We build handling robots and rent them out by the month; customers overload them, crash them and send them back for overhaul.
For one joint we need a hollow-shaft cycloidal reducer, 4,000 a year.

1. Output torque: 265 Nm rated, 662 Nm at starts and stops, 1,323 Nm momentarily in a crash. Output speed up to 60 r/min, both ways. Ratio 36.7, within 1 %.
2. It carries the robot's next link without any other bearing: 1,960 Nm of momentary tilting moment and 8,820 N of thrust.
3. Lost motion at the output of 1 arcmin at most. Life of 6,000 h at rated torque and 15 r/min.
4. At most 75 mm long and 9.5 kg.
5. It sits in our casting: a 181 mm bore, 10 mm deep, with eight M6 threads on a 168 mm circle in its floor and a 158 mm opening behind. The casting closes the motor side and holds the grease.
6. The link has an 82 mm pilot and takes eight M8 screws on a 110 mm circle.
7. Our cable tube, 40 mm outside, runs through the middle. At the link end it has a 64 mm collar, 12 mm long, and four M4 screws on a 73 mm circle.
8. The motor drives a hollow gear on the joint's axis: 59 teeth, module 1, with a 50 mm journal that runs in your unit. We cut it with a standard hob, to the profile shift you give us.
9. The link side must keep grease in, and dust and coolant mist out.
10. Our workshop must be able to replace every bearing and seal with ordinary pullers, and the unit must go back together in its old alignment.
11. Price aim: 650 euros a unit at this volume.

The designer's answer:

**What a crash does inside the unit**

1. *The crash sets strength; ordinary running sets life.* The 1,323 Nm case is five times the rated torque, so it sizes shafts, posts and the static load on bearings. At 60 r/min the seal's 140 mm land moves at only 0.44 m/s; plain NBR takes about 10.

**Getting 36.7 around a cable tube**

2. *Two off-centre cranks drive the discs, so the middle stays free.* The motor's gear turns two 37-tooth gears, one on each crank. With 57 ring pins and 56 lobes the ratio is 1 + 57 × 37 / 59 = 36.75. With these gears, 56 pins give 36.1 and 58 give 37.4, both outside 1 %.

3. *Two cranks, not three.* Each disc carries 661 Nm in the crash. The lobe force is 661 / 0.056 = 11.8 kN, shared by two roller sets, and the torque adds 661 / 0.099 = 6.7 kN to each: 5.9 + 6.7 = 12.6 kN, or about 13.0 kN with the radial part. The set is rated 20.8 kN static, a safety of 1.6. Three cranks would lower 12.6 to about 8.4 kN, but add a crank, a gear, two tapered bearings and two roller sets. The price aim decides for two.

4. *The cranks stand 49.5 mm from the axis.* Their 28 mm bearing bores leave 1.5 mm to the main bearings' seats, and the circlip grooves in the upper ones leave 1.8 mm to the centre bearing's seat. There is hardly room to move them either way.

5. *The centre gear gets a profile shift of +1.16.* Standard centres would be 48 mm; +0.5 on our gears and +1.16 on the customer's fill 49.5 mm. Our tips are shortened to 39.6 mm, which leaves about 0.3 mm to the centre gear's roots.

**Carrying the link on a thin ring**

6. *Two angular contact bearings, back to back, on either side of the pin ring.* The ball rows are 29 mm apart. With 40° contact on a 143.5 mm pitch the effective span is 29 + 120 = 149 mm, so 1,960 Nm puts 13 kN on each bearing. Face to face, the span would be 91 mm and the load 21 kN. The size of 130 × 157 mm fits inside the bolts and the casting's 158 mm opening, but is special. The bearings' outer ribs also keep pins and discs in place.

7. *The housing is only 45 mm high.* Carrying its outer ring along the full 68 mm would add about 1.0 kg to 8.5 kg and use up the mass limit.

8. *The carrier is two halves joined through the discs by six posts.* The upper crank bearings bring half the torque into the flange. Two 8 mm taper pins on an 87 mm circle can carry that alone: 661 / 0.087 = 7.6 kN each, or 144 MPa in shear, where pins of 60 HRC take over 1,000. Six M6 screws of class 12.9 clamp the joint. Single posts leave webs in the disc to support its rim; one long window on each side would leave none.

**Keeping lost motion under 1 arcmin**

9. *Loose pins in ground grooves.* Flanks have 0.002 mm of gap and pin seats 0.002 mm each way: 2 × 0.004 / 57 rad = 0.48 arcmin. The spur stage has 0.06 mm of backlash: 0.06 / 19.1 / 57 rad = 0.19 arcmin. Roller sets, tapered bearings and splines are fitted without play. The sum is about 0.7 arcmin, and it depends on grinding lobes and grooves to 0.003 mm. That much extra gap each way would add 2 × 0.003 / 57 rad = 0.36 arcmin and pass the limit, so the picked pins must take it up.

10. *The pins are stock needle rollers.* They come in grades of 0.002 mm and are picked for each set of discs, which costs less than grinding our own. Both discs are the same part: the lobes stand a quarter pitch off the crank line, so the second disc is the first upside down.

**The slender end of the crank**

11. *A 7.9 mm neck below the spline lets the hob run out.* In the crash each crank takes 1,323 / 57 / 2 / 0.75 = 15.5 Nm, or 160 MPa of torsion. The gear's 0.89 kN at 9.75 mm adds 180 MPa of bending. Together that is about 330 MPa; the tough, uncased end yields at about 600. Starts and stops bring half of that, many times over, and fatigue at the neck's 0.5 mm fillets is still to be worked out.

**Grease and cables**

12. *One slim lip seal, 140 × 158 × 7 mm, closes the link side.* It is a special, since the bolt holes start at 161 mm. The motor side stays open to the casting; liquid gasket on the housing's face seals it. It also fills four forcing threads in the link face, which end under the lower main ring. The unit has no wiring or hoses; the cable tube runs through a 45 mm bore.

**Making, at 4,000 a year**

- Pin housing, 42CrMo4: forged, quenched and tempered, turned; grooves reamed as whole holes before the ring is bored open, then jig-ground true to the bearing seats.
- Output carrier, 42CrMo4: forged with two curved ribs, turned, ribs milled into posts, puller slots milled under the lower cups, seal land induction-hardened 1 mm deep, forcing threads tapped after that.
- Input flange: forged in cheaper C45, turned, milled. Seats, tapers and crank bores are ground with the carrier, so the halves are a numbered pair.
- Cycloid discs, 100Cr6: forged, turned, milled, hardened; lobes jig-ground from the crank bores, both discs of a unit together.
- Crankshafts, 16MnCr5: turned from bar, hobbed, carburised except the spline, ground.
- Spur gears, 16MnCr5: turned, broached, hobbed, carburised.
- Washers and shims: stamped from hardened strip. Preload spacer: laser-cut. Shims and spacer are ground to measure.
- Bought: bearings, roller sets, pins, seal, screws, taper pins, circlips.

**Assembly**

1. Gauge main bearings and pinned carrier; grind the spacer for 8 kN of preload.
2. Press the lower main bearing on the carrier, push in the lower cups, lower the housing over them and place the greased pins.
3. Build cranks, roller sets, discs, washers and cones as a module; lower it over the posts.
4. Fit spacer and upper main bearing to the flange, and set it on the posts. Drive the taper pins, then tighten the screws to 15 Nm.
5. Fit upper cups, shims and bore circlips.
6. Press in the centre bearing before the gears, which overhang it.
7. Fit the lower shaft circlips, press on the gears dot to dot, try a master centre gear, and fit the upper circlips.
8. Turn the unit over, press in the seal, fill the forcing threads with liquid gasket, grease, run in and test.

**Check against the brief**

1. Torque: to be tested. Roller sets have a static safety of 1.6, and so do the upper tapered bearings at an estimated 10.0 kN. The lobes' contact pressure, estimated at 2,500 MPa, is the doubtful point: how many lobes share the load must be worked out before release. Ratio: met, 36.75. Speed: to be tested, with cranks at 57 × 60 = 3,420 r/min.
2. Tilting and thrust: to be tested; the special bearings' ratings must be agreed with their maker, for tilting, thrust and the 8 kN of preload together.
3. Lost motion: to be tested, 0.7 arcmin calculated. Life: to be tested, about 7,000 h estimated for the crank bearings.
4. Length: met, 68 of 75 mm. Mass: met, 8.5 of 9.5 kg.
5. Casting: met in size, with a 181 mm spigot 8 mm high and eight 7 mm holes on 168 mm; the upper outer ring stands 1 mm into the 158 mm opening. Not shown is that the M6 screws hold the crash by friction, 1,323 / 0.084 / 8 = 2.0 kN each on a gasketed face; their class and tightening must be worked out.
6. Link: met for the pilot's diameter, 82 mm, and the eight M8 screws on 110 mm. The heads of the casting's M6 screws stand 2.5 mm past the output face, so the link must clear them, which the buyer has yet to confirm.
7. Cable tube: met for tube and collar; the bore is 45 mm, and the 64 mm recess takes 13 mm of collar. The tube's screwed rim shares the 4 mm deep pilot recess with the link, so their heights must be agreed.
8. Motor gear: met, with a 50 mm bearing for its journal, the shift above, tips at 63 mm and teeth cut 0.03 mm thin.
9. Sealing: to be tested; the cable tube's collar must seal the bore (how is a question to the buyer), and on the motor side the gasket has only 0.9 mm of land inside the bolt holes.
10. Overhaul: missed in part. The taper pins restore alignment, and the seal comes out from the link side. The lower main inner ring sits flush with its shoulder, and the 1.5 mm between the seal lip's track and the shoulder is too little for a puller groove. So four M3 forcing threads run through the carrier to the ring's back. The press fit grips with 2.7 MPa on 4,900 mm², which at a friction of 0.15 takes 2.0 kN, or 0.5 kN a screw; once the ring is up 3 mm, a puller gets behind it. The lower crank cups are in blind bores, with a relief no wider than the cups' own 22 mm. A slot across each floor, 26 mm long and 3 mm deep, lets an internal puller's claws reach 2 mm behind the cup. The miss is the crank bearings' cones: they lie flat against wider washers, which leaves a puller little to grip. The cones come off by their 27 mm washers, which stand 2 ± 1 mm past the 23 mm eccentrics, but only after the roller sets' cages have been cut away, so those sets must be replaced too. This stays open: either washers and eccentrics get room for claws behind the cones, or the buyer must agree to new roller sets each time.
11. Price: not costed; quotes for the special bearings and the jig grinding are needed before release. Two cranks, stock rollers as pins, one disc used twice, forged blanks and the C45 flange serve it.

Other weak spots: 1.5 mm of wall between crank bores and main seats, about 1 mm between bolt holes and the seal's lead-in, 0.5 mm between the forcing threads' mouths and the lip's lead-in, and special main bearings, crank bearings, centre bearing and seal, which need long-term orders. Stress and distortion of the thin walls in a crash must be calculated before release.

design.py (build123d, millimetres) builds the pieces and their assembly, and ends with product, the parts list, where each made piece names the folder of its shop programs. Its other words: bodies: what moves as one, the first standing still; joins: how the copies of a body hold; joints: a tree, each at 0 in the pose drawn; loops: pins that close a linkage; couples: gears, screws, belts and cables; order: each copy with the way it comes from, and how far; show: about six seconds of the product at work; stands: false if it is held, hung or bolted down; mounted: what a wall, door or bench holds; part_of: the larger machine; carries: the load of its use; yearly: how many are made in a year; spec: the ratings, loads, sizes and flows of such a product.

FILE: design.py
"""Hollow-shaft two-stage cycloidal reducer for a robot joint, size 27C: 265 Nm, ratio 36.7."""

import math

from build123d import *


PINS = 57
LOBES = PINS - 1
PIN_CIRCLE = 145
THROW = 1
MODULE = 1
GEAR_TEETH = 37
# With an even sum of teeth both spur gears sit alike on their cranks, dot to dot.
CENTRE_TEETH = 59  # the user's centre gear, cut by a standard hob: profile shift +1.16, roots 58.8, tips 63
GEAR_SHIFT = 0.5
GEAR_PRESSURE = 20
GEAR_BACKLASH = 0.03  # and as much on the centre gear
CRANK_RADIUS = 49.5
RATIO = 1 + PINS * GEAR_TEETH / CENTRE_TEETH

# Ratings at the output, in Nm and N
RATED_TORQUE = 265
PEAK_TORQUE = 662
MOMENTARY_TORQUE = 1323
MOMENTARY_TILT = 1960
TILT_ARM = 500  # mm from the middle of the main bearings
THRUST = 8820
EFFICIENCY = 0.75

CRANK_ANGLE = 234
CARRIER_ANGLE = 63.2
LOBE_PHASE = 90 / LOBES  # a quarter pitch from the crank line to a root, so that the second disc is the first one upside down
PIN_ANGLE = (CRANK_ANGLE + LOBES * (CARRIER_ANGLE + LOBE_PHASE)) % 360 / PINS

EDGE = 0.5  # chamfer on turned edges and lead-ins
SMALL_EDGE = 0.3
DRILL_POINT = 140
PRESS = 0.01  # interference of the taper pins and the cones
RING_PRESS = 0.03  # interference of the main inner rings and the centre bearing

# Main bearings: angular contact, back to back, a special size that must be ordered
MAIN_CONTACT = 40
MAIN_BORE = 130
MAIN_OD = 157
MAIN_OUTER_W = 10
MAIN_INNER_W = 12.5
MAIN_BALL = 7.5
MAIN_BALLS = 48
MAIN_BALL_Z = 5.5  # from the face toward the pins
MAIN_INNER_RIB = 140
MAIN_OUTER_RIB = 141  # keeps pins and discs in place
MAIN_MOUTH = 153
MAIN_CAGE = (143, 149)
MAIN_PITCH = (MAIN_BORE + MAIN_OD) / 2
MAIN_SLIDE = 0.01  # play of the measured outer rings in the housing; the preload swells each ring by 0.025, and then it grips
MAIN_PRELOAD = 8000  # N
MAIN_GROWTH = 0.045  # the two bearings stand so much higher on their press seats than in the gauge

# Pin housing; its origin is the middle of the face on the output side
HOUSING_D = 180
HOUSING_H = 45
HOUSING_Z = 3.5  # the output face stands so far out
SPIGOT_D = 181
SPIGOT_H = 8
RELIEF = (179, 1.1)  # the fine groove under the spigot: diameter, width
BOLT_CIRCLE = 168
BOLTS = 8
BOLT_HOLE = 7  # for M6
JACK_THREAD = 6
JACK_DEPTH = 10
JACK_ANGLE = -67.5
RING_BORE = 144.5  # the grooves wrap a little past half of each pin
RING_W = 18
RING_LOW = 18
RING_HIGH = RING_LOW + RING_W
GROOVE_D = 5  # ground true to the bearing seats, on an outside firm's jig grinder
MAIN_SEAT = MAIN_OD + MAIN_SLIDE
PIN_D = GROOVE_D - 0.004  # bought needle rollers, stocked in grades of 0.002 and picked for each set of discs
PIN_L = RING_W - 0.2
SEAL_OD = 158  # a slim special; no DIN 3760 size fits inside the bolt holes
SEAL_W = 7
SEAL_PRESS = 0.35  # of its rubber coat
SEAL_DEPTH = SEAL_W + 0.3
SEAL_SLOPE = math.tan(math.radians(20))  # of both lead-ins, so that neither lip nor coat is cut
MOUTH_L = 1.2
SEAL_MOUTH = SEAL_OD + 2 * MOUTH_L * SEAL_SLOPE

# Heights above the output face
LOW_Z = HOUSING_Z + RING_LOW
HIGH_Z = HOUSING_Z + RING_HIGH
MID_Z = (LOW_Z + HIGH_Z) / 2
SIDE_GAP = 0.5  # between the pin ring's faces and the carrier halves
BASE_H = LOW_Z - SIDE_GAP
FLANGE_Z = HIGH_Z + SIDE_GAP

# Output carrier; its origin is the middle of the output face, and the cranks lie on x
OUTPUT_D = 140  # the seal runs here, on an induction-hardened land
NOSE_L = 3  # lead-in for the seal's lip
NOSE_D = OUTPUT_D - 2 * NOSE_L * SEAL_SLOPE
OUTPUT_H = LOW_Z - MAIN_INNER_W
INNER_SEAT = MAIN_BORE + RING_PRESS
THROUGH_BORE = 45
PILOT_D = 82
PILOT_DEPTH = 4
TUBE_SEAT_D = 64  # takes the flange of the robot's cable tube
TUBE_SEAT_DEPTH = 17
TUBE_CIRCLE = 73
TUBE_SCREWS = 4
TUBE_THREAD = 4
TUBE_THREAD_DEPTH = 6
OUTPUT_CIRCLE = 110
OUTPUT_BOLTS = 8
OUTPUT_THREAD = 8
OUTPUT_THREAD_DEPTH = 12
FORCING_THREAD = 3  # through to the back of the lower main inner ring, to lift it off its seat; filled with liquid gasket
FORCING_CIRCLE = 133.2  # just clear of the ring's seat
FORCING_SCREWS = 4
SCREW_CIRCLE = 111
SCREW_STEP = 45
SCREW_ANGLES = [side + k * SCREW_STEP for side in (90, 270) for k in (-1, 0, 1)]
SCREW_D = 6  # class 12.9, tightened to 15 Nm with threadlocker
SCREW_L = 20
SCREW_HEAD = (10, 6)
SCREW_KEY = 5
SCREW_THREAD_DEPTH = 12
POST_OUTER = 62.5
POST_CORNER = 5
ROOT_FILLET = 0.5  # at the posts and the bearing's shoulder
MIDDLE_POST = (36, 14)  # inner radius and half angle
SIDE_POST = (42, 11)  # inner radius and half angle
POSTS = [(a, *(MIDDLE_POST if a % 90 == 0 else SIDE_POST)) for a in SCREW_ANGLES]
DOWEL_D = 8  # small end of an ISO 8736 taper pin
DOWEL_TAPER = 1 / 50
DOWEL_L = 24
DOWEL_THREAD = (5, 8)
DOWEL_CIRCLE = 87
DOWEL_SUNK = 4
DOWEL_HOLE_DEPTH = 12
DOWEL_DRILL = (7.8, 14)  # diameter and depth before the taper is ground
DOWEL_MOUTH = 9.6
CRANK_SPOTS = [(CRANK_RADIUS, 0), (-CRANK_RADIUS, 0)]
TAP_DRILL = {4: 3.3, 6: 5, 8: 6.8}
PITCH = {4: 0.7, 6: 1, 8: 1.25}

# Input flange; its origin is the middle of the face that lies on the posts
FLANGE_D = 137
FLANGE_H = 17.5
FLANGE_BORE = 63
SPACER_T = 1  # ground to the gauged stack, between 0.9 and 1.45; the bearings' tolerance asks for 1.2 at most
SPACER_BORE = MAIN_BORE + 0.8  # clears the radius that the grinding wheel leaves at the collar
COLLAR_Z = MAIN_INNER_W + SPACER_T - SIDE_GAP
SCREW_HOLE = 6.6
COUNTERBORE_D = 12
COUNTERBORE_DEPTH = 7.2
HOLE_EDGE = 0.8
RECESS = (24, 15.5, 2.5)  # for the maker's mark
RECESS_RADIUS = 52.5
RECESS_ANGLE = -67.5
RECESS_CORNER = 4.5
RECESS_FILLET = 2

CENTRE_D = 50  # bore
CENTRE_OD = 66  # outer diameter
CENTRE_B = 8  # width
CENTRE_PITCH = 58.0  # balls' circle
CENTRE_BALL = 4.0  # ball diameter, about
CENTRE_N = 23  # balls
CENTRE_ANGLE = 13  # of the first ball
CENTRE_GAP = 2.6  # between the rings
CENTRE_CAGE = (1.6, 0.3, 1.1)  # riveted ribbon cage: width, sheet, rivet heads
CENTRE_SEAT = CENTRE_OD - RING_PRESS  # this closes the slim ring by 0.025, so the bearing is ordered with C4 clearance
CENTRE_SEAT_DEPTH = 6

# Cycloid disc
DISC_W = 8.85
DISC_BORE = 51
DISC_GAP = 0.1
WINDOW_GAP = THROW + 0.5
TIP_RELIEF = 0.03
FLANK_GAP = 0.002
CIRCLE_RELIEF = (TIP_RELIEF - FLANK_GAP) / (1 - math.sqrt(1 - (2 * THROW * PINS / PIN_CIRCLE) ** 2))
TIMING_HOLE = (3, 34, 45)  # diameter, radius, angle; in a right pair of discs the holes lie a quarter turn apart
# Play at the output: 0.5 arcmin from lobes and pin seats and 0.2 from the spur stage; roller sets, taper bearings and splines have none.

# Crank bearings: special sizes. The momentary torque puts 13.0 kN on a roller set and 10.0 kN on an upper taper bearing, with the spur
# gear's overhung force: a static safety of 1.6 for both. At the rated torque and 15 r/min the eight together last 7,000 h (ISO 281).
ECCENTRIC_D = 23
ROLLER_OD = 32  # the rollers are graded to a fit of 0 to 0.002 tight
ROLLER_W = 8.8
ROLLER_L = 7.8
ROLLERS = 17
TAPER_BORE = 12
TAPER_OD = 28  # both cups of a crank are a push fit in one ground bore, JS6
TAPER_T = 12.5
TAPER_CONE_W = 12
TAPER_CUP_W = 10.5
TAPER_ROLLERS = 13
TAPER_ROLLER_L = 9
TAPER_TRACK = (1.3, 11)  # the cone's ribs, from the cup's back
TAPER_LEAN = 9  # roller axis from the shaft's axis
TAPER_HALF = 1.9  # the roller's own half angle
TAPER_APEX = 57  # from the cup's back to where the cones meet
WASHER = (TAPER_BORE + 0.2, 27, 1)  # bore, outside, thickness
SHIM = (22, TAPER_OD - 0.2, 1)  # ground to the gauged stack, between 0.8 and 1.45
CUP_RELIEF = (22, 1)  # room under the lower cone
CUP_SLOT = (10, 26, 3, 3)  # lets an internal puller's claws in behind the lower cup: width, length, corner radius, depth
CUP_REACH = RING_W / 2 + WASHER[2] + TAPER_T  # from the crank's middle to each cup's back
CUP_DEPTH = BASE_H - MID_Z + CUP_REACH
BORE_CLIP = (29.4, 1.3, 1.2)  # DIN 472 28 x 1.2: groove diameter, groove width, thickness
BORE_CLIP_Z = MID_Z + CUP_REACH + SHIM[2]
BORE_GROOVE_Z = BORE_CLIP_Z + BORE_CLIP[2] - BORE_CLIP[1] - FLANGE_Z  # in the flange

# Crankshaft; its origin lies between the eccentrics, and the upper one points to +x
JOURNAL_D = TAPER_BORE + PRESS
JOURNAL_END = CUP_REACH - TAPER_T + TAPER_CONE_W
JOURNAL_LEAD = (9.6, 2.1)  # the upper journal's lead-in, which also clears the hob: end diameter, length
CRANK_TOP = 68 - MID_Z
SPLINE_TEETH = 10  # involute spline, left out of the case, so that the gear's hard teeth can seat themselves on it
SPLINE_D = 11.9
SPLINE_PRESSURE = 25
SPLINE_SHIFT = 0.25
SPLINE_PRESS = 0.01  # each of the crank's teeth is so much thicker than its space
SPLINE_BLANK = MODULE * (SPLINE_TEETH + 2 + 2 * SPLINE_SHIFT)  # the tips are ground down after hobbing
SPLINE_FOOT = 58 - MID_Z
NECK_D = 7.9  # room for the hob to run out
UNDERCUT = (1, 0.4)  # round grinding relief beside each eccentric: width, depth
CENTRE_HOLE = 3.2
CENTRE_PILOT = (1.6, 3)  # diameter, depth
CRANK_DOT = (1, 3.5)  # timing dot on the spline tooth over the upper throw: diameter, radius
SHAFT_CLIP = (11.5, 1.1, 1)  # DIN 471 12 x 1: groove diameter, groove width, thickness
CLIP_ANGLE = -116

# Spur gear
GEAR_D = MODULE * (GEAR_TEETH + 2 + 2 * GEAR_SHIFT) - 0.4  # tips shortened: 0.29 clear of the centre gear's roots, contact ratio 1.37
GEAR_W = 4.5
GEAR_Z = 60 - MID_Z  # on the crank
GEAR_BORE = 10
SPLINE_MAJOR = SPLINE_D - 0.03  # a press fit on the spline's ground tips centres the gear
GEAR_HOLE_CIRCLE = 20.5
GEAR_HOLE = 4
GEAR_HOLE_ANGLE = -13.5
GEAR_COUNTERSINK = 5.6  # two of the four holes, for the puller
GEAR_DOT = (1, 15)  # timing dot in line with a spline space and a tooth; it goes to the crank's dot: diameter, radius
SPLINE_LEAD = (12.2, 30)  # lead-in under the hub: diameter, angle
CLIP_GROOVES = [GEAR_Z - SHAFT_CLIP[1], GEAR_Z + GEAR_W]

UP = (Align.CENTER, Align.CENTER, Align.MIN)


def polar(radius, angle):
    return radius * math.cos(math.radians(angle)), radius * math.sin(math.radians(angle))


def ring_of(circle, count, start=0):
    return [polar(circle / 2, start + 360 * k / count) for k in range(count)]


BOLT_SPOTS = ring_of(BOLT_CIRCLE, BOLTS)
JACK_SPOTS = ring_of(BOLT_CIRCLE, 2, JACK_ANGLE)
PIN_SPOTS = ring_of(PIN_CIRCLE, PINS, PIN_ANGLE)
SCREW_SPOTS = [polar(SCREW_CIRCLE / 2, a) for a in SCREW_ANGLES]
DOWEL_SPOTS = ring_of(DOWEL_CIRCLE, 2, 90)
OUTPUT_SPOTS = ring_of(OUTPUT_CIRCLE, OUTPUT_BOLTS, 180 / OUTPUT_BOLTS)
TUBE_SPOTS = ring_of(TUBE_CIRCLE, TUBE_SCREWS, 180 / TUBE_SCREWS)
FORCING_SPOTS = ring_of(FORCING_CIRCLE, FORCING_SCREWS, 180 / FORCING_SCREWS)
BALL_SPOTS = [Rot(0, 0, 360 * k / MAIN_BALLS) * Pos(MAIN_PITCH / 2, 0, MAIN_BALL_Z) for k in range(MAIN_BALLS)]
GEAR_SPOTS = ring_of(GEAR_HOLE_CIRCLE, 4, GEAR_HOLE_ANGLE)
TIMING_SPOT = polar(*TIMING_HOLE[1:])
TOP_Z = FLANGE_Z + FLANGE_H
DOWEL_Z = TOP_Z - DOWEL_SUNK - DOWEL_L


def chamfered(corners):
    """Points (diameter, z) of an outline whose corners are (diameter, z) or (diameter, z, chamfer)."""
    points = []
    for before, (d, z, *edge), after in zip(corners[-1:] + corners, corners, corners[1:] + corners[:1]):
        if not edge:
            points.append((d, z))
            continue
        for other_d, other_z, *_ in (before, after):
            share = edge[0] / math.hypot((other_d - d) / 2, other_z - z)
            points.append((d + (other_d - d) * share, z + (other_z - z) * share))
    return points


def section(corners):
    """Half section to revolve about z."""
    with BuildSketch(Plane.XZ) as sketch:
        Polygon(*[(d / 2, z) for d, z in chamfered(corners)], align=None)
    return sketch.sketch


def drilled_depth(thread, depth):
    """A blind tapped hole is drilled three pitches deeper than its thread."""
    return depth + 3 * PITCH[thread]


def blind_hole(d, depth, mouth, core, core_depth, point_angle=DRILL_POINT):
    """Room of a chamfered blind hole that runs down from z = 0; the core drill runs on below it."""
    point = core / 2 / math.tan(math.radians(point_angle / 2))
    with BuildPart(mode=Mode.PRIVATE) as hole:
        revolve(section([(0, 0), (d + 2 * mouth, 0), (d, -mouth), (d, -depth), (core, -depth), (core, -core_depth), (0, -core_depth - point)]), Axis.Z)
    return hole.part


def tapped_hole(thread, depth, mouth=SMALL_EDGE):
    return blind_hole(thread, depth, mouth, TAP_DRILL[thread], drilled_depth(thread, depth))


def dowel_bore(z):
    """Diameter of the taper that runs through both carrier halves, at z above the output face."""
    return DOWEL_D - PRESS + (z - DOWEL_Z) * DOWEL_TAPER


def dowel_hole(top, depth, mouth, *below):
    """Room of that taper from the face at height top, which lies on z = 0."""
    edge = (mouth - dowel_bore(top)) / 2
    with BuildPart(mode=Mode.PRIVATE) as hole:
        revolve(section([(0, 0), (mouth, 0), (dowel_bore(top - edge), -edge), (dowel_bore(top - depth), -depth), *below]), Axis.Z)
    return hole.part


def dot(d):
    """Room of a timing dot: the point of a 90 degree drill, down from z = 0."""
    with BuildPart(mode=Mode.PRIVATE) as point:
        revolve(section([(0, 0), (d, 0), (0, -d / 2)]), Axis.Z)
    return point.part


def post_outline(inner, half_angle, gap=0):
    """A carrier post about +x, or with a gap the window that orbits round it."""
    with BuildSketch(mode=Mode.PRIVATE) as post:
        Circle(POST_OUTER)
        Circle(inner, mode=Mode.SUBTRACT)
        Polygon((0, 0), polar(2 * POST_OUTER, -half_angle), polar(2 * POST_OUTER, half_angle), align=None, mode=Mode.INTERSECT)
        fillet(post.vertices(), POST_CORNER)
        if gap:
            offset(amount=gap)
    return post.sketch


def lobe_point(share, inset=0):
    """The disc's outline, share lobes on from the root at LOBE_PHASE: a shortened epicycloid, offset by the pin's radius."""
    t = 2 * math.pi * share / LOBES
    circle = PIN_CIRCLE / 2 - CIRCLE_RELIEF
    pin = PIN_D / 2 - CIRCLE_RELIEF + TIP_RELIEF + inset
    path = Vector(circle * math.cos(t) - THROW * math.cos(PINS * t), circle * math.sin(t) - THROW * math.sin(PINS * t))
    outward = Vector(circle * math.cos(t) - THROW * PINS * math.cos(PINS * t), circle * math.sin(t) - THROW * PINS * math.sin(PINS * t))
    return (path - outward.normalized() * pin).rotate(Axis.Z, LOBE_PHASE)


def flank(teeth, pressure, shift, thinner, inner, outer, count=5):
    """An involute flank from diameter inner to outer, as (radius, angle from the tooth's middle)."""
    involute = lambda a: math.tan(a) - a
    alpha = math.radians(pressure)
    base = MODULE * teeth / 2 * math.cos(alpha)
    half = (math.pi / 2 + 2 * shift * math.tan(alpha) - thinner / MODULE) / teeth + involute(alpha)
    radii = [(inner + (outer - inner) * k / (count - 1)) / 2 for k in range(count)]
    return [(r, math.degrees(half - involute(math.acos(min(base / r, 1))))) for r in radii]


def root_diameter(teeth, shift):
    return MODULE * (teeth - 2.5 + 2 * shift)


def toothed(teeth, points):
    """Outline of a wheel whose first tooth points to +x."""
    pitch = 360 / teeth
    (root, root_half), (tip, tip_half) = points[0], points[-1]
    with BuildSketch(mode=Mode.PRIVATE) as wheel:
        with BuildLine():
            for a in (k * pitch for k in range(teeth)):
                Spline([polar(r, a - half) for r, half in points])
                RadiusArc(polar(tip, a - tip_half), polar(tip, a + tip_half), -tip)
                Spline([polar(r, a + half) for r, half in points[::-1]])
                RadiusArc(polar(root, a + root_half), polar(root, a + pitch - root_half), -root)
        make_face()
    return wheel.sketch


SPLINE_ROOT = root_diameter(SPLINE_TEETH, SPLINE_SHIFT)  # as deep as a gear hob cuts
HUB_FLANK = flank(SPLINE_TEETH, SPLINE_PRESSURE, SPLINE_SHIFT, 0, GEAR_BORE, SPLINE_MAJOR)
MAIN_EDGE = 0.8
RELIEF_Z = HOUSING_H - SPIGOT_H - RELIEF[1]
LOBE_SHARES = [math.copysign(abs(k / 12) ** 2.2, k) / 2 for k in range(-12, 13)]  # tip to tip, closer together in the root

HOUSING_SECTION = [
    (SEAL_OD, MOUTH_L), (SEAL_MOUTH, 0), (HOUSING_D, 0, EDGE), (HOUSING_D, RELIEF_Z), (RELIEF[0], RELIEF_Z), (RELIEF[0], HOUSING_H - SPIGOT_H),
    (SPIGOT_D, HOUSING_H - SPIGOT_H), (SPIGOT_D, HOUSING_H, MAIN_EDGE), (MAIN_SEAT, HOUSING_H, MAIN_EDGE), (MAIN_SEAT, RING_HIGH), (RING_BORE, RING_HIGH, SMALL_EDGE),
    (RING_BORE, RING_LOW), (MAIN_SEAT, RING_LOW), (MAIN_SEAT, SEAL_DEPTH + (SEAL_OD - MAIN_SEAT) / 2), (SEAL_OD, SEAL_DEPTH)]
CARRIER_SECTION = [
    (PILOT_D, 0, EDGE), (NOSE_D, 0), (OUTPUT_D, NOSE_L), (OUTPUT_D, OUTPUT_H, SMALL_EDGE), (INNER_SEAT, OUTPUT_H), (INNER_SEAT, BASE_H, EDGE),
    (THROUGH_BORE, BASE_H, EDGE), (THROUGH_BORE, TUBE_SEAT_DEPTH, EDGE), (TUBE_SEAT_D, TUBE_SEAT_DEPTH),
    (TUBE_SEAT_D, PILOT_DEPTH, EDGE), (PILOT_D, PILOT_DEPTH)]
FLANGE_SECTION = [
    (FLANGE_BORE, 0, EDGE), (INNER_SEAT, 0, EDGE), (INNER_SEAT, COLLAR_Z), (FLANGE_D, COLLAR_Z, SMALL_EDGE), (FLANGE_D, FLANGE_H, SMALL_EDGE),
    (CENTRE_SEAT, FLANGE_H, SMALL_EDGE), (CENTRE_SEAT, FLANGE_H - CENTRE_SEAT_DEPTH), (FLANGE_BORE, FLANGE_H - CENTRE_SEAT_DEPTH)]


def make_pin_housing():
    with BuildPart() as housing:
        revolve(section(HOUSING_SECTION), Axis.Z)
        with Locations(*[(x, y, RING_HIGH) for x, y in PIN_SPOTS]):
            CounterSinkHole(GROOVE_D / 2, GROOVE_D / 2 + EDGE, RING_W, 90)
        with Locations(Plane.XY.offset(HOUSING_H)):
            with Locations(*BOLT_SPOTS):
                CounterSinkHole(BOLT_HOLE / 2, BOLT_HOLE / 2 + SMALL_EDGE, counter_sink_angle=90)
            with Locations(*JACK_SPOTS):
                add(tapped_hole(JACK_THREAD, JACK_DEPTH, EDGE), mode=Mode.SUBTRACT)
    return housing.part


def make_output_carrier():
    # Matched with its flange: screwed together, the two get their taper pins, and then all bearing seats and crank bores in one holding
    core, core_depth = DOWEL_DRILL
    drilled = [(core, -DOWEL_HOLE_DEPTH), (core, -core_depth), (0, -core_depth - core / 2 / math.tan(math.radians(DRILL_POINT / 2)))]
    with BuildPart() as carrier:
        revolve(section(CARRIER_SECTION), Axis.Z)
        fillet(carrier.edges().filter_by_position(Axis.Z, OUTPUT_H - 0.1, OUTPUT_H + 0.1).sort_by(SortBy.RADIUS)[0], ROOT_FILLET)
        with BuildSketch(Plane.XY.offset(BASE_H)):
            for angle, inner, half_angle in POSTS:
                add(post_outline(inner, half_angle), rotation=angle)
        extrude(amount=FLANGE_Z - BASE_H)
        chamfer(carrier.edges().group_by(Axis.Z)[-1], EDGE)
        floor = carrier.faces().filter_by(Plane.XY).filter_by_position(Axis.Z, BASE_H - 0.1, BASE_H + 0.1)[0]
        fillet([edge for root in floor.inner_wires() if len(root.edges()) > 1 for edge in root.edges()], ROOT_FILLET)
        with Locations(Plane.XY.offset(BASE_H)):
            with Locations(*CRANK_SPOTS):
                add(blind_hole(TAPER_OD, CUP_DEPTH, EDGE, CUP_RELIEF[0], CUP_DEPTH + CUP_RELIEF[1], 180), mode=Mode.SUBTRACT)
        with BuildSketch(Plane.XY.offset(BASE_H - CUP_DEPTH)):
            with Locations(*CRANK_SPOTS):
                RectangleRounded(*CUP_SLOT[:3])
        extrude(amount=-CUP_SLOT[3], mode=Mode.SUBTRACT)
        with Locations(Plane.XY.offset(FLANGE_Z)):
            with Locations(*SCREW_SPOTS):
                add(tapped_hole(SCREW_D, SCREW_THREAD_DEPTH), mode=Mode.SUBTRACT)
            with Locations(*DOWEL_SPOTS):
                add(dowel_hole(FLANGE_Z, DOWEL_HOLE_DEPTH, dowel_bore(FLANGE_Z) + 2 * SMALL_EDGE, *drilled), mode=Mode.SUBTRACT)
        with Locations(*[Location((x, y, 0), (180, 0, 0)) for x, y in OUTPUT_SPOTS]):
            add(tapped_hole(OUTPUT_THREAD, OUTPUT_THREAD_DEPTH), mode=Mode.SUBTRACT)
        with Locations(*[Location((x, y, PILOT_DEPTH), (180, 0, 0)) for x, y in TUBE_SPOTS]):
            add(tapped_hole(TUBE_THREAD, TUBE_THREAD_DEPTH), mode=Mode.SUBTRACT)
        with Locations(*[Location((x, y, 0), (180, 0, 0)) for x, y in FORCING_SPOTS]):
            CounterSinkHole(FORCING_THREAD / 2, FORCING_THREAD / 2 + SMALL_EDGE, counter_sink_angle=90)
    return carrier.part


def make_input_flange():
    groove_d, groove_w, _ = BORE_CLIP
    with BuildPart() as flange:
        revolve(section(FLANGE_SECTION), Axis.Z)
        with BuildSketch(Plane.XY.offset(FLANGE_H)):
            with PolarLocations(RECESS_RADIUS, 1, RECESS_ANGLE):
                RectangleRounded(*RECESS[:2], RECESS_CORNER)
        extrude(amount=-RECESS[2], mode=Mode.SUBTRACT)
        fillet(flange.edges().filter_by_position(Axis.Z, FLANGE_H - RECESS[2] - 0.1, FLANGE_H - RECESS[2] + 0.1), RECESS_FILLET)
        with Locations(Plane.XY.offset(FLANGE_H)):
            with Locations(*SCREW_SPOTS):
                CounterSinkHole(COUNTERBORE_D / 2, COUNTERBORE_D / 2 + HOLE_EDGE, COUNTERBORE_DEPTH, 90)
                Hole(SCREW_HOLE / 2)
            with Locations(*DOWEL_SPOTS):
                add(dowel_hole(TOP_Z, FLANGE_H, DOWEL_MOUTH, (0, -FLANGE_H)), mode=Mode.SUBTRACT)
            with Locations(*CRANK_SPOTS):
                CounterSinkHole(TAPER_OD / 2, TAPER_OD / 2 + SMALL_EDGE, counter_sink_angle=90)
        with Locations(*[(x, y, BORE_GROOVE_Z) for x, y in CRANK_SPOTS]):
            Cylinder(groove_d / 2, groove_w, align=UP, mode=Mode.SUBTRACT)
    return flange.part


def make_cycloid_disc():
    # After hardening the crank bores are ground, and from them the lobes, to 0.003: both discs of a unit together, on an outside firm's jig grinder
    with BuildPart() as disc:
        for z, inset in ((0, SMALL_EDGE), (SMALL_EDGE, 0), (DISC_W - SMALL_EDGE, 0), (DISC_W, SMALL_EDGE)):
            with BuildSketch(Plane.XY.offset(z)):
                with BuildLine():
                    for lobe in range(LOBES):
                        Spline([lobe_point(lobe + share, inset) for share in LOBE_SHARES])
                make_face()
        loft(ruled=True)
        with BuildSketch():
            for angle, inner, half_angle in POSTS:
                add(post_outline(inner, half_angle, WINDOW_GAP), rotation=angle)
            with Locations(TIMING_SPOT):
                Circle(TIMING_HOLE[0] / 2)
        extrude(amount=DISC_W, mode=Mode.SUBTRACT)
        with Locations(Plane.XY.offset(DISC_W), Location((0, 0, 0), (180, 0, 0))):
            CounterSinkHole(DISC_BORE / 2, DISC_BORE / 2 + SMALL_EDGE, counter_sink_angle=90)
            with Locations(*CRANK_SPOTS):
                CounterSinkHole(ROLLER_OD / 2, ROLLER_OD / 2 + SMALL_EDGE, counter_sink_angle=90)
    return disc.part


def make_crankshaft():
    groove_d, groove_w, _ = SHAFT_CLIP
    relief_w, relief_depth = UNDERCUT
    pilot, pilot_depth = CENTRE_PILOT
    centre = [(CENTRE_HOLE, 0), (pilot, (CENTRE_HOLE - pilot) / 2 / math.tan(math.radians(30))), (pilot, pilot_depth), (0, pilot_depth + 0.3)]
    grooves = [corner for z in CLIP_GROOVES for corner in ((SPLINE_D, z), (groove_d, z), (groove_d, z + groove_w), (SPLINE_D, z + groove_w))]
    with BuildPart() as crank:
        revolve(section([
            *[(d, depth - JOURNAL_END) for d, depth in centre[::-1]], (JOURNAL_D, -JOURNAL_END, EDGE), (JOURNAL_D, JOURNAL_END - JOURNAL_LEAD[1]),
            (JOURNAL_LEAD[0], JOURNAL_END), (NECK_D, JOURNAL_END), (NECK_D, SPLINE_FOOT), (SPLINE_D, SPLINE_FOOT), *grooves,
            (SPLINE_D, CRANK_TOP, SMALL_EDGE), *[(d, CRANK_TOP - depth) for d, depth in centre]]), Axis.Z)
        fillet([edge for edge in crank.edges().filter_by(GeomType.CIRCLE) if math.isclose(edge.radius, NECK_D / 2)], relief_w / 2)
        with Locations(*[(0, 0, side * (RING_W + relief_w) / 2) for side in (1, -1)]):
            Torus(JOURNAL_D / 2 - relief_depth + relief_w / 2, relief_w / 2, mode=Mode.SUBTRACT)
        with BuildSketch(Plane.XY.offset(SPLINE_FOOT - 1)):
            Circle(SPLINE_D)
            add(toothed(SPLINE_TEETH, flank(SPLINE_TEETH, SPLINE_PRESSURE, SPLINE_SHIFT, -SPLINE_PRESS, SPLINE_ROOT, SPLINE_BLANK, 8)), mode=Mode.SUBTRACT)
        extrude(amount=CRANK_TOP, mode=Mode.SUBTRACT)
        for side in (1, -1):
            with Locations(Location((side * THROW, 0, 0), (90 - 90 * side, 0, 0))):
                add(eccentric())
        with Locations((CRANK_DOT[1], 0, CRANK_TOP)):
            add(dot(CRANK_DOT[0]), mode=Mode.SUBTRACT)
    return crank.part


def eccentric():
    with BuildPart(mode=Mode.PRIVATE) as cam:
        revolve(section([(0, 0), (ECCENTRIC_D, 0), (ECCENTRIC_D, RING_W / 2, SMALL_EDGE), (0, RING_W / 2)]), Axis.Z)
    return cam.part


def make_spur_gear():
    lead_depth = (SPLINE_LEAD[0] - GEAR_BORE + 1) / 2 * math.tan(math.radians(SPLINE_LEAD[1]))
    with BuildPart() as gear:
        with BuildSketch():
            add(toothed(GEAR_TEETH, flank(GEAR_TEETH, GEAR_PRESSURE, GEAR_SHIFT, GEAR_BACKLASH, root_diameter(GEAR_TEETH, GEAR_SHIFT), GEAR_D, 6)))
            add(toothed(SPLINE_TEETH, HUB_FLANK), mode=Mode.SUBTRACT)
        extrude(amount=GEAR_W)
        revolve(section([(0, 0), (SPLINE_LEAD[0], 0), (GEAR_BORE - 1, lead_depth), (0, lead_depth)]), Axis.Z, mode=Mode.SUBTRACT)
        for face, inward in ((0, 1), (GEAR_W, -1)):
            revolve(section([(GEAR_D - 2 * SMALL_EDGE, face), (GEAR_D + 2 * SMALL_EDGE, face), (GEAR_D + 2 * SMALL_EDGE, face + 2 * inward * SMALL_EDGE)]), Axis.Z, mode=Mode.SUBTRACT)
        with Locations(Plane.XY.offset(GEAR_W)):
            with Locations((GEAR_DOT[1], 0)):
                add(dot(GEAR_DOT[0]), mode=Mode.SUBTRACT)
            with Locations(*GEAR_SPOTS[0::2]):
                CounterSinkHole(GEAR_HOLE / 2, GEAR_COUNTERSINK / 2, counter_sink_angle=90)
            with Locations(*GEAR_SPOTS[1::2]):
                Hole(GEAR_HOLE / 2)
    return gear.part


def flat_ring(bore, outside, thickness):
    with BuildPart() as ring:
        with BuildSketch():
            Circle(outside / 2)
            Circle(bore / 2, mode=Mode.SUBTRACT)
        extrude(amount=thickness)
    return ring.part


def make_crank_washer():
    return flat_ring(*WASHER)


def make_crank_shim():
    return flat_ring(*SHIM)


def make_preload_spacer():
    return flat_ring(SPACER_BORE, FLANGE_D, SPACER_T)


# Bought parts

def make_ring_pin():
    with BuildPart() as pin:
        Cylinder(PIN_D / 2, PIN_L, align=UP)
        chamfer(pin.edges().filter_by(GeomType.CIRCLE), SMALL_EDGE)
    return pin.part


def ball_ring(corners, pitch, ball, height):
    """A bearing ring with the balls' groove."""
    with BuildPart() as ring:
        revolve(section(corners), Axis.Z)
        with Locations((0, 0, height)):
            Torus(pitch / 2, ball / 2 + 0.02, mode=Mode.SUBTRACT)
    return ring.part


def make_main_outer_ring():
    low_land = MAIN_PITCH + MAIN_BALL - 0.4
    return ball_ring([
        (MAIN_OUTER_RIB, 0), (MAIN_OD, 0, EDGE), (MAIN_OD, MAIN_OUTER_W, EDGE), (MAIN_MOUTH, MAIN_OUTER_W),
        (low_land, MAIN_BALL_Z + 1.5), (low_land, MAIN_BALL_Z), (MAIN_PITCH, MAIN_BALL_Z), (MAIN_OUTER_RIB, MAIN_BALL_Z - 3)], MAIN_PITCH, MAIN_BALL, MAIN_BALL_Z)


def make_main_inner_ring():
    low_land = MAIN_PITCH - MAIN_BALL + 0.4
    return ball_ring([
        (MAIN_BORE, 0, EDGE), (low_land, 0, SMALL_EDGE), (low_land, MAIN_BALL_Z), (MAIN_INNER_RIB, MAIN_BALL_Z),
        (MAIN_INNER_RIB, MAIN_INNER_W, EDGE), (MAIN_BORE, MAIN_INNER_W, EDGE)], MAIN_PITCH, MAIN_BALL, MAIN_BALL_Z)


def make_main_cage():
    inner, outer = MAIN_CAGE
    top, foot = MAIN_OUTER_W + 0.5, MAIN_BALL_Z - 1
    with BuildPart() as cage:
        revolve(section([(inner, top, SMALL_EDGE), (outer, top, SMALL_EDGE), (outer, top - 2), (outer - 4, foot), (inner - 1, foot), (inner, top - 2)]), Axis.Z)
        with Locations(*BALL_SPOTS):
            Sphere(MAIN_BALL / 2 + 0.02, rotation=(90, 0, 0), mode=Mode.SUBTRACT)
    return cage.part


def make_main_ball():
    with BuildPart() as ball:
        Sphere(MAIN_BALL / 2)
    return ball.part


def centre_helper(bore, outer):  # a ring with the balls' groove
    with BuildPart() as ring:
        with BuildSketch(Plane.XZ):
            with Locations(((bore + outer) / 4, CENTRE_B / 2)):
                Rectangle((outer - bore) / 2, CENTRE_B)
            chamfer(vertices(), CENTRE_B * 0.04)
            with Locations((CENTRE_PITCH / 2, CENTRE_B / 2)):
                Circle(CENTRE_BALL * 0.52, mode=Mode.SUBTRACT)
        revolve(axis=Axis.Z)
    return ring.part


def make_centre_outer_ring():
    return centre_helper(CENTRE_PITCH + CENTRE_GAP, CENTRE_OD)


def make_centre_inner_ring():
    return centre_helper(CENTRE_D, CENTRE_PITCH - CENTRE_GAP)


def make_centre_balls():
    width, sheet, rivet = CENTRE_CAGE
    with BuildPart() as balls:
        with Locations((0, 0, CENTRE_B / 2)):
            Cylinder((CENTRE_PITCH + width) / 2, 2 * sheet)
            Cylinder((CENTRE_PITCH - width) / 2, 2 * sheet, mode=Mode.SUBTRACT)
            with PolarLocations(CENTRE_PITCH / 2, CENTRE_N, CENTRE_ANGLE):
                Cylinder(CENTRE_BALL / 2 + sheet, width, rotation=(0, 90, 0))
                Sphere(CENTRE_BALL / 2, rotation=(0, 90, 0))
            with PolarLocations(CENTRE_PITCH / 2, CENTRE_N, CENTRE_ANGLE + 180 / CENTRE_N):
                Cylinder(rivet / 2, 5 * sheet)
    return balls.part


def make_roller_set():
    pitch, roller = (ECCENTRIC_D + ROLLER_OD) / 2, (ROLLER_OD - ECCENTRIC_D) / 2
    with BuildPart() as rollers:
        Cylinder(pitch / 2 + 1, ROLLER_W)
        Cylinder(pitch / 2 - 1.5, ROLLER_W, mode=Mode.SUBTRACT)
        with PolarLocations(pitch / 2, ROLLERS):
            Cylinder(roller / 2, ROLLER_L)
    return rollers.part


def raceway(angle, z):
    """Diameter, z above the cup's back, of a cone of the tapered bearing."""
    return 2 * (TAPER_APEX + z) * math.tan(math.radians(angle))


def make_taper_cup():
    angle = TAPER_LEAN + TAPER_HALF
    with BuildPart() as cup:
        revolve(section([(raceway(angle, 0) + 0.04, 0), (TAPER_OD, 0, SMALL_EDGE), (TAPER_OD, TAPER_CUP_W, SMALL_EDGE), (raceway(angle, TAPER_CUP_W) + 0.04, TAPER_CUP_W)]), Axis.Z)
    return cup.part


def make_taper_cone():
    front, (low, high) = TAPER_T - TAPER_CONE_W, TAPER_TRACK
    track = lambda z: raceway(TAPER_LEAN - TAPER_HALF, z) + 0.1
    cage = lambda z: raceway(TAPER_LEAN, z)
    slant = (TAPER_APEX + (low + high) / 2) / math.cos(math.radians(TAPER_LEAN))
    length, taper = TAPER_ROLLER_L, math.tan(math.radians(TAPER_HALF))
    with BuildPart() as cone:
        revolve(section([
            (TAPER_BORE, front), (track(low) + 1, front), (track(low) + 1, low), (track(low), low), (track(high), high),
            (track(high) + 2.4, high), (track(high) + 2.4, TAPER_T), (TAPER_BORE, TAPER_T, SMALL_EDGE)]), Axis.Z)
        revolve(section([(cage(z) + d, z) for d, z in ((0.8, low - 0.5), (2, low - 0.5), (2, high + 0.4), (0.8, high + 0.4))]), Axis.Z)
        with Locations(*[Rot(0, 0, 360 * k / TAPER_ROLLERS) * Pos(0, 0, -TAPER_APEX) * Rot(0, TAPER_LEAN, 0) * Pos(0, 0, slant) for k in range(TAPER_ROLLERS)]):
            Cone((slant - length / 2) * taper, (slant + length / 2) * taper, length)
    return cone.part


def make_lip_seal():
    # Steel case, flexing lip with its garter spring, and dust lip; the air side lies on z = 0
    case = [(SEAL_OD + SEAL_PRESS, 0), (SEAL_OD + SEAL_PRESS, SEAL_W, SMALL_EDGE), (SEAL_OD - 3.6, SEAL_W), (SEAL_OD - 3.6, 1.6)]
    lip = [(OUTPUT_D + d, z) for d, z in ((5, 1.6), (3.6, 2.6), (3.6, 4.8), (5, 5.8), (2.4, 5.8), (0, 4), (2, 1.6), (0, 0.6), (0, 0.3), (3, 0.6), (4, 0))]
    with BuildPart() as seal:
        revolve(section(case + lip), Axis.Z)
        with Locations((0, 0, 3.8)):
            Torus(OUTPUT_D / 2 + 2.3, 0.7)
    return seal.part


def make_flange_screw():
    head_d, head_h = SCREW_HEAD
    with BuildPart() as screw:
        revolve(section([(0, -SCREW_L), (SCREW_D, -SCREW_L, 0.6), (SCREW_D, 0), (head_d, 0), (head_d, head_h, EDGE), (0, head_h)]), Axis.Z)
        with BuildSketch(Plane.XY.offset(head_h)):
            RegularPolygon(SCREW_KEY / 2, 6, major_radius=False)
        extrude(amount=-3.3, mode=Mode.SUBTRACT)
    return screw.part


def make_pull_dowel():
    thread, depth = DOWEL_THREAD
    with BuildPart() as dowel:
        revolve(section([
            (0, 0), (DOWEL_D, 0, EDGE), (DOWEL_D + DOWEL_L * DOWEL_TAPER, DOWEL_L, EDGE), (thread, DOWEL_L, SMALL_EDGE),
            (thread, DOWEL_L - depth), (0, DOWEL_L - depth - 1.5)]), Axis.Z)
    return dowel.part


def make_shaft_circlip():
    lug, back, hole, lug_w, gap = 3.3, 1.8, 1.7, 3.4, 3.3
    inner, across = SHAFT_CLIP[0] / 2, (gap + lug_w) / 2
    with BuildPart() as clip:
        with BuildSketch() as flat:
            with Locations((0, 0.2 * back)):
                Circle(inner + 0.8 * back)
            with Locations((-across, -0.6 * inner), (across, -0.6 * inner)):
                Rectangle(lug_w, inner + lug, align=(Align.CENTER, Align.MAX))
            Circle(inner + lug, mode=Mode.INTERSECT)
            Circle(inner, mode=Mode.SUBTRACT)
            Rectangle(gap, inner + 2 * lug, align=(Align.CENTER, Align.MAX), mode=Mode.SUBTRACT)
            fillet(flat.vertices(), 0.15 * back)
            down = math.sqrt((inner + lug - hole) ** 2 - across**2)
            with Locations((-across, -down), (across, -down)):
                Circle(hole / 2, mode=Mode.SUBTRACT)
        extrude(amount=SHAFT_CLIP[2])
    return clip.part


def make_bore_circlip():
    lug, back, hole, gap = 4.8, 2.9, 2, 5.4
    outer = BORE_CLIP[0] / 2
    reach, across = outer - lug + hole, gap / 2 + hole
    turn = math.asin(across / reach)
    with BuildPart() as clip:
        with BuildSketch() as flat:
            Circle(outer + back)
            with Locations((0, -0.2 * back)):
                Circle(outer - 0.8 * back, mode=Mode.SUBTRACT)
            with Locations(Rot(0, 0, math.degrees(turn))):
                with Locations((-gap / 4, -outer)):
                    Rectangle(2 * hole + gap / 2, 2 * lug)
            mirror(about=Plane.YZ)
            Circle(outer, mode=Mode.INTERSECT)
            Rectangle(gap, 2 * outer, align=(Align.CENTER, Align.MAX), mode=Mode.SUBTRACT)
            fillet(flat.vertices(), 0.2 * back)
            with Locations(*[(side * across, -reach * math.cos(turn)) for side in (-1, 1)]):
                Circle(hole / 2, mode=Mode.SUBTRACT)
        extrude(amount=BORE_CLIP[2])
    return clip.part

# Places. Of each pair the first is the lower, or the one on the far crank.
CARRIER = Rot(0, 0, CARRIER_ANGLE)
FLIP = Rot(180, 0, 0)
CRANKS = [Pos(*polar(CRANK_RADIUS, CARRIER_ANGLE + a), MID_Z) * Rot(0, 0, CRANK_ANGLE) for a in (0, 180)]
MAINS = [Pos(0, 0, LOW_Z) * FLIP, Pos(0, 0, HIGH_Z)]
TAPERS = [crank * end * Pos(0, 0, -CUP_REACH) for end in (Location(), FLIP) for crank in CRANKS]
ECCENTRICS = [crank * Pos(side * THROW, 0, side * RING_W / 4) for side in (-1, 1) for crank in CRANKS]
DISCS = [Pos(*polar(THROW, CRANK_ANGLE + a), MID_Z) * CARRIER * side * Pos(0, 0, DISC_GAP / 2) for a, side in ((180, FLIP), (0, Location()))]
GEARS = [crank * Pos(0, 0, GEAR_Z) for crank in CRANKS]
CENTRE = Pos(0, 0, TOP_Z - CENTRE_SEAT_DEPTH)

if __name__ == "__main__":
    disc, crankshaft, gear, pin = make_cycloid_disc(), make_crankshaft(), make_spur_gear(), make_ring_pin()
    washer, shim, rollers, cup, cone = make_crank_washer(), make_crank_shim(), make_roller_set(), make_taper_cup(), make_taper_cone()
    outer_ring, inner_ring, cage, ball = make_main_outer_ring(), make_main_inner_ring(), make_main_cage(), make_main_ball()
    screw, dowel, shaft_clip, bore_clip = make_flange_screw(), make_pull_dowel(), make_shaft_circlip(), make_bore_circlip()
    assembly = Compound(children=[
        Pos(0, 0, HOUSING_Z) * make_pin_housing(),  # Pin housing-1
        *[Pos(x, y, MID_Z - PIN_L / 2) * pin for x, y in PIN_SPOTS],  # Ring pin
        Pos(0, 0, HOUSING_Z) * make_lip_seal(),  # Lip seal-1
        *[place * outer_ring for place in MAINS],  # Main bearing outer ring
        *[place * inner_ring for place in MAINS],  # Main bearing inner ring
        *[place * cage for place in MAINS],  # Main bearing cage
        *[place * spot * ball for place in MAINS for spot in BALL_SPOTS],  # Main bearing ball
        CARRIER * make_output_carrier(),  # Output carrier-1
        CARRIER * Pos(0, 0, FLANGE_Z) * make_input_flange(),  # Input flange-1
        Pos(0, 0, HIGH_Z + MAIN_INNER_W) * make_preload_spacer(),  # Preload spacer-1
        *[CARRIER * Pos(x, y, TOP_Z - COUNTERBORE_DEPTH) * screw for x, y in SCREW_SPOTS],  # Flange screw
        *[CARRIER * Pos(x, y, DOWEL_Z) * dowel for x, y in DOWEL_SPOTS],  # Pull dowel
        *[place * disc for place in DISCS],  # Cycloid disc
        *[place * crankshaft for place in CRANKS],  # Crankshaft
        *[place * rollers for place in ECCENTRICS],  # Roller set
        *[place * Pos(0, 0, TAPER_T) * washer for place in TAPERS],  # Crank washer
        *[place * cone for place in TAPERS],  # Taper bearing cone
        *[place * cup for place in TAPERS],  # Taper bearing cup
        *[place * Pos(0, 0, CUP_REACH) * shim for place in CRANKS],  # Crank shim
        *[CARRIER * Pos(x, y, BORE_CLIP_Z) * bore_clip for x, y in CRANK_SPOTS],  # Bore circlip
        *[place * gear for place in GEARS],  # Spur gear
        *[place * Pos(0, 0, z) * Rot(0, 0, CLIP_ANGLE) * shaft_clip for z in (GEAR_Z - SHAFT_CLIP[2], GEAR_Z + GEAR_W) for place in CRANKS],  # Shaft circlip
        CENTRE * make_centre_outer_ring(),  # Centre bearing outer ring-1
        CENTRE * make_centre_inner_ring(),  # Centre bearing inner ring-1
        CENTRE * make_centre_balls(),  # Centre bearing balls-1
    ])


def copies(name, *numbers):
    return [f"{name}-{n}" for n in numbers]


def hinge(name, on, moves, at=(0, 0, MID_Z)):
    return {"name": name, "type": "hinge", "on": on, "moves": moves, "at": list(at), "axis": [0, 0, 1]}


def put(names, travel, way=1):
    return {"put": names, "from": [0, 0, way], "travel": travel}


def caged_balls(n):
    return [f"Main bearing cage-{n}", *copies("Main bearing ball", *range((n - 1) * MAIN_BALLS + 1, n * MAIN_BALLS + 1))]


def main_bearing(n):
    return [f"Main bearing outer ring-{n}", f"Main bearing inner ring-{n}", *caged_balls(n)]


def run(crank_turns, seconds):
    crank = 360 * crank_turns
    centre = -crank * GEAR_TEETH / CENTRE_TEETH
    main_cage = -crank / PINS * (1 - MAIN_BALL * math.cos(math.radians(MAIN_CONTACT)) / MAIN_PITCH) / 2
    centre_cage = centre * (1 - CENTRE_BALL / CENTRE_PITCH) / 2
    move = {"far crank": crank, "centre ring": centre, "centre balls": centre_cage, "lower balls": main_cage, "upper balls": main_cage}
    return {"move": move, "seconds": seconds, "steady": True}


def crank_parts(n):
    both = (n, n + 2)
    return [f"Crankshaft-{n}", f"Spur gear-{n}", *copies("Crank washer", *both), *copies("Taper bearing cone", *both), *copies("Shaft circlip", *both), *copies("Roller set", *both)]


MAIN_BEARING = {"bought": f"angular contact ball bearing {MAIN_BORE} x {MAIN_OD} x {MAIN_INNER_W}, {MAIN_CONTACT} degrees, height 0/-0.1", "material": "bearing steel 100Cr6", "finish": "ground steel"}
CENTRE_BEARING = {"bought": f"thin section bearing {CENTRE_D} x {CENTRE_OD} x {CENTRE_B}, radial, 5 kN, C4 clearance", "material": "bearing steel 100Cr6", "finish": "ground steel"}
TAPER_BEARING = {"bought": f"taper roller bearing {TAPER_BORE} x {TAPER_OD} x {TAPER_T}, height 0/-0.1, 16 kN static, 16.5 kN dynamic", "material": "bearing steel 100Cr6", "finish": "ground steel"}
ALL_SCREWS = copies("Flange screw", *range(1, len(SCREW_SPOTS) + 1))

product = {
    "name": "Hollow-shaft cycloidal robot joint reducer, size 27C",
    "yearly": 4000,
    "part_of": "robot joint",
    "stands": False,
    "mounted": ["Pin housing-1"],
    "pieces": {
        "Pin housing": {"folder": "pin_housing", "material": "alloy steel 42CrMo4", "finish": "bright steel"},
        "Output carrier": {"folder": "output_carrier", "material": "alloy steel 42CrMo4", "finish": "bright steel"},
        "Input flange": {"folder": "input_flange", "material": "steel C45", "finish": "bright steel"},
        "Cycloid disc": {"folder": "cycloid_disc", "material": "bearing steel 100Cr6", "finish": "ground steel"},
        "Crankshaft": {"folder": "crankshaft", "material": "case-hardening steel 16MnCr5", "finish": "ground steel"},
        "Spur gear": {"folder": "spur_gear", "material": "case-hardening steel 16MnCr5", "finish": "ground steel"},
        "Crank washer": {"folder": "crank_washer", "material": "spring steel", "finish": "bright steel"},
        "Crank shim": {"folder": "crank_shim", "material": "spring steel", "finish": "ground steel"},
        "Preload spacer": {"folder": "preload_spacer", "material": "spring steel", "finish": "ground steel"},
        "Ring pin": {"bought": f"needle roller {GROOVE_D} x {PIN_L:g}, ISO 3096 grade G2, 60 HRC", "material": "bearing steel 100Cr6", "finish": "ground steel", "grams": 2.7},
        "Main bearing outer ring": {**MAIN_BEARING, "grams": 150},
        "Main bearing inner ring": {**MAIN_BEARING, "grams": 155},
        "Main bearing cage": {**MAIN_BEARING, "material": "PA6-GF30", "finish": "#3c3c3e plastic", "grams": 5},
        "Main bearing ball": {**MAIN_BEARING, "grams": 1.7},
        "Centre bearing outer ring": {**CENTRE_BEARING, "grams": 29},
        "Centre bearing inner ring": {**CENTRE_BEARING, "grams": 25},
        "Centre bearing balls": {**CENTRE_BEARING, "finish": "bright steel", "grams": 8},
        "Taper bearing cup": {**TAPER_BEARING, "grams": 13},
        "Taper bearing cone": {**TAPER_BEARING, "grams": 22},
        "Roller set": {"bought": f"needle roller and cage bearing K {ECCENTRIC_D} x {ROLLER_OD} x {ROLLER_W}, graded, 20.8 kN static, 19.4 kN dynamic", "material": "bearing steel 100Cr6", "finish": "bright steel", "grams": 20},
        "Lip seal": {"bought": f"rotary shaft seal {OUTPUT_D} x {SEAL_OD} x {SEAL_W}, type AS, nbr", "material": "rubber NBR", "finish": "black rubber", "grams": 45},
        "Flange screw": {"bought": f"ISO4762 M{SCREW_D}x{SCREW_L}", "finish": "blackened steel"},
        "Pull dowel": {"bought": f"hardened taper pin {DOWEL_D} x {DOWEL_L} with puller thread, ISO 8736", "material": "hardened steel, 60 HRC", "finish": "ground steel", "grams": 8},
        "Shaft circlip": {"bought": "shaft circlip DIN 471 12 x 1, groove 11.5 x 1.1", "material": "spring steel", "finish": "grey phosphated steel", "grams": 0.5},
        "Bore circlip": {"bought": "bore circlip DIN 472 28 x 1.2, groove 29.4 x 1.3", "material": "spring steel", "finish": "blackened spring steel", "grams": 1.8},
    },
    "bodies": {
        "housing": ["Pin housing-1"],
        "carrier": ["Output carrier-1", "Input flange-1", "Preload spacer-1", "Centre bearing outer ring-1", *ALL_SCREWS, *copies("Pull dowel", 1, 2),
                    *copies("Main bearing inner ring", 1, 2), *copies("Taper bearing cup", 1, 2, 3, 4), *copies("Crank shim", 1, 2), *copies("Bore circlip", 1, 2)],
        "far crank": crank_parts(1),
        "near crank": crank_parts(2),
        "lower disc": ["Cycloid disc-1"],
        "upper disc": ["Cycloid disc-2"],
        "lower balls": caged_balls(1),
        "upper balls": caged_balls(2),
        "centre ring": ["Centre bearing inner ring-1"],
        "centre balls": ["Centre bearing balls-1"],
    },
    "joins": [
        ["Lip seal-1", "Pin housing-1", "press"],
        ["Main bearing inner ring-1", "Output carrier-1", "press"],
        ["Main bearing inner ring-2", "Input flange-1", "press"],
        ["Centre bearing outer ring-1", "Input flange-1", "press"],
        *[[dowel, half, "press"] for dowel in copies("Pull dowel", 1, 2) for half in ("Output carrier-1", "Input flange-1")],
        *[[f"Spur gear-{n}", f"Crankshaft-{n}", "press"] for n in (1, 2)],
        *[[f"Taper bearing cone-{n + k}", f"Crankshaft-{n}", "press"] for n in (1, 2) for k in (0, 2)],
        *[[f"Shaft circlip-{n + k}", f"Crankshaft-{n}", "snap"] for n in (1, 2) for k in (0, 2)],
        *[[clip, "Input flange-1", "snap"] for clip in copies("Bore circlip", 1, 2)],
    ],
    "joints": [
        hinge("output", "housing", "carrier"),
        hinge("far crank", "carrier", "far crank", CRANKS[0].position),
        hinge("near crank", "carrier", "near crank", CRANKS[1].position),
        hinge("lower disc", "far crank", "lower disc", ECCENTRICS[0].position),
        hinge("upper disc", "far crank", "upper disc", ECCENTRICS[2].position),
        hinge("lower balls", "housing", "lower balls", (0, 0, LOW_Z - MAIN_BALL_Z)),
        hinge("upper balls", "housing", "upper balls", (0, 0, HIGH_Z + MAIN_BALL_Z)),
        hinge("centre ring", "carrier", "centre ring", CENTRE.position),
        hinge("centre balls", "carrier", "centre balls", CENTRE.position),
    ],
    "loops": [
        {"between": ["lower disc", "near crank"], "at": list(ECCENTRICS[1].position), "axis": [0, 0, 1]},
        {"between": ["upper disc", "near crank"], "at": list(ECCENTRICS[3].position), "axis": [0, 0, 1]},
    ],
    "couples": [
        {"follows": "output", "drive": "far crank", "ratio": -1 / PINS, "between": ["Cycloid disc-1", "Ring pin-49"]},
        {"follows": "near crank", "drive": "far crank", "ratio": 1, "between": ["Roller set-2", "Cycloid disc-1"]},
    ],
    # No motor, brake, encoder or cable belongs to the unit: the robot's centre gear drives both spur gears.
    "order": [
        {"put": ["Output carrier-1"]},
        put(main_bearing(1), 40),
        put(copies("Taper bearing cup", 1, 2), 35),
        put(["Pin housing-1"], 45),
        # The greased pins go into the empty grooves, which wrap far enough to keep them; the lobes' chamfers then clock the loose housing.
        put(copies("Ring pin", *range(1, PINS + 1)), 35),
        {"group": "crank module", "steps": [
            {"put": ["Cycloid disc-1"]},
            put(copies("Roller set", 1, 2), 15),
            put(copies("Crankshaft", 1, 2), 30),
            put(copies("Roller set", 3, 4), 45),
            put(["Cycloid disc-2"], 45),
            put(copies("Crank washer", 3, 4), 35),
            put(copies("Taper bearing cone", 3, 4), 35),
            put(copies("Crank washer", 1, 2), 15, -1),
            put(copies("Taper bearing cone", 1, 2), 15, -1),
        ]},
        put(["@crank module"], 45),
        # Beforehand both main bearings are gauged in the housing under MAIN_PRELOAD, and the pinned carrier between its shoulders;
        # the spacer is ground to the difference less MAIN_GROWTH.
        {"group": "flange", "steps": [
            {"put": ["Input flange-1"]},
            put(["Preload spacer-1"], 20, -1),
            put(main_bearing(2), 20, -1),
        ]},
        put(["@flange"], 35),
        put(copies("Pull dowel", 1, 2), 35),
        put(ALL_SCREWS, 35),
        put(copies("Taper bearing cup", 3, 4), 30),
        put(copies("Crank shim", 1, 2), 25),
        put(copies("Bore circlip", 1, 2), 25),
        put([f"Centre bearing {part}-1" for part in ("outer ring", "inner ring", "balls")], 20),
        put(copies("Shaft circlip", 1, 2), 15),
        # Each gear is pressed on with its dot at the crank's dot, and a master centre gear must then enter both.
        put(copies("Spur gear", 1, 2), 15),
        put(copies("Shaft circlip", 3, 4), 10),
        put(["Lip seal-1"], 15, -1),
    ],
    "show": [run(-2, 2), run(-PINS / 2, 4)],
    "carries": [{"on": ["Output carrier-1"], "newtons": THRUST, "way": [0, 0, 1]}],
    "spec": {
        "grams": 8500,
        "size": [SPIGOT_D, SPIGOT_D, MID_Z + CRANK_TOP],
        "mates": [["Pin housing-1", f"PCD {BOLT_CIRCLE}"], ["Output carrier-1", f"PCD {OUTPUT_CIRCLE}"]],
        "loads": [
            {"joint": "output", "newton_metres": PEAK_TORQUE},
            {"joint": "output", "newton_metres": MOMENTARY_TORQUE},
            {"on": "Output carrier-1", "newtons": 1000 * MOMENTARY_TILT / TILT_ARM, "way": [1, 0, 0], "at": [0, 0, MID_Z - TILT_ARM]},
        ],
        "work": [{"drive": "far crank", "by": "motor", "out": "output", "travel": 360 / PINS, "newtons": 1000 * RATED_TORQUE, "rated": round(1000 * RATED_TORQUE / PINS / EFFICIENCY)}],
    },
}
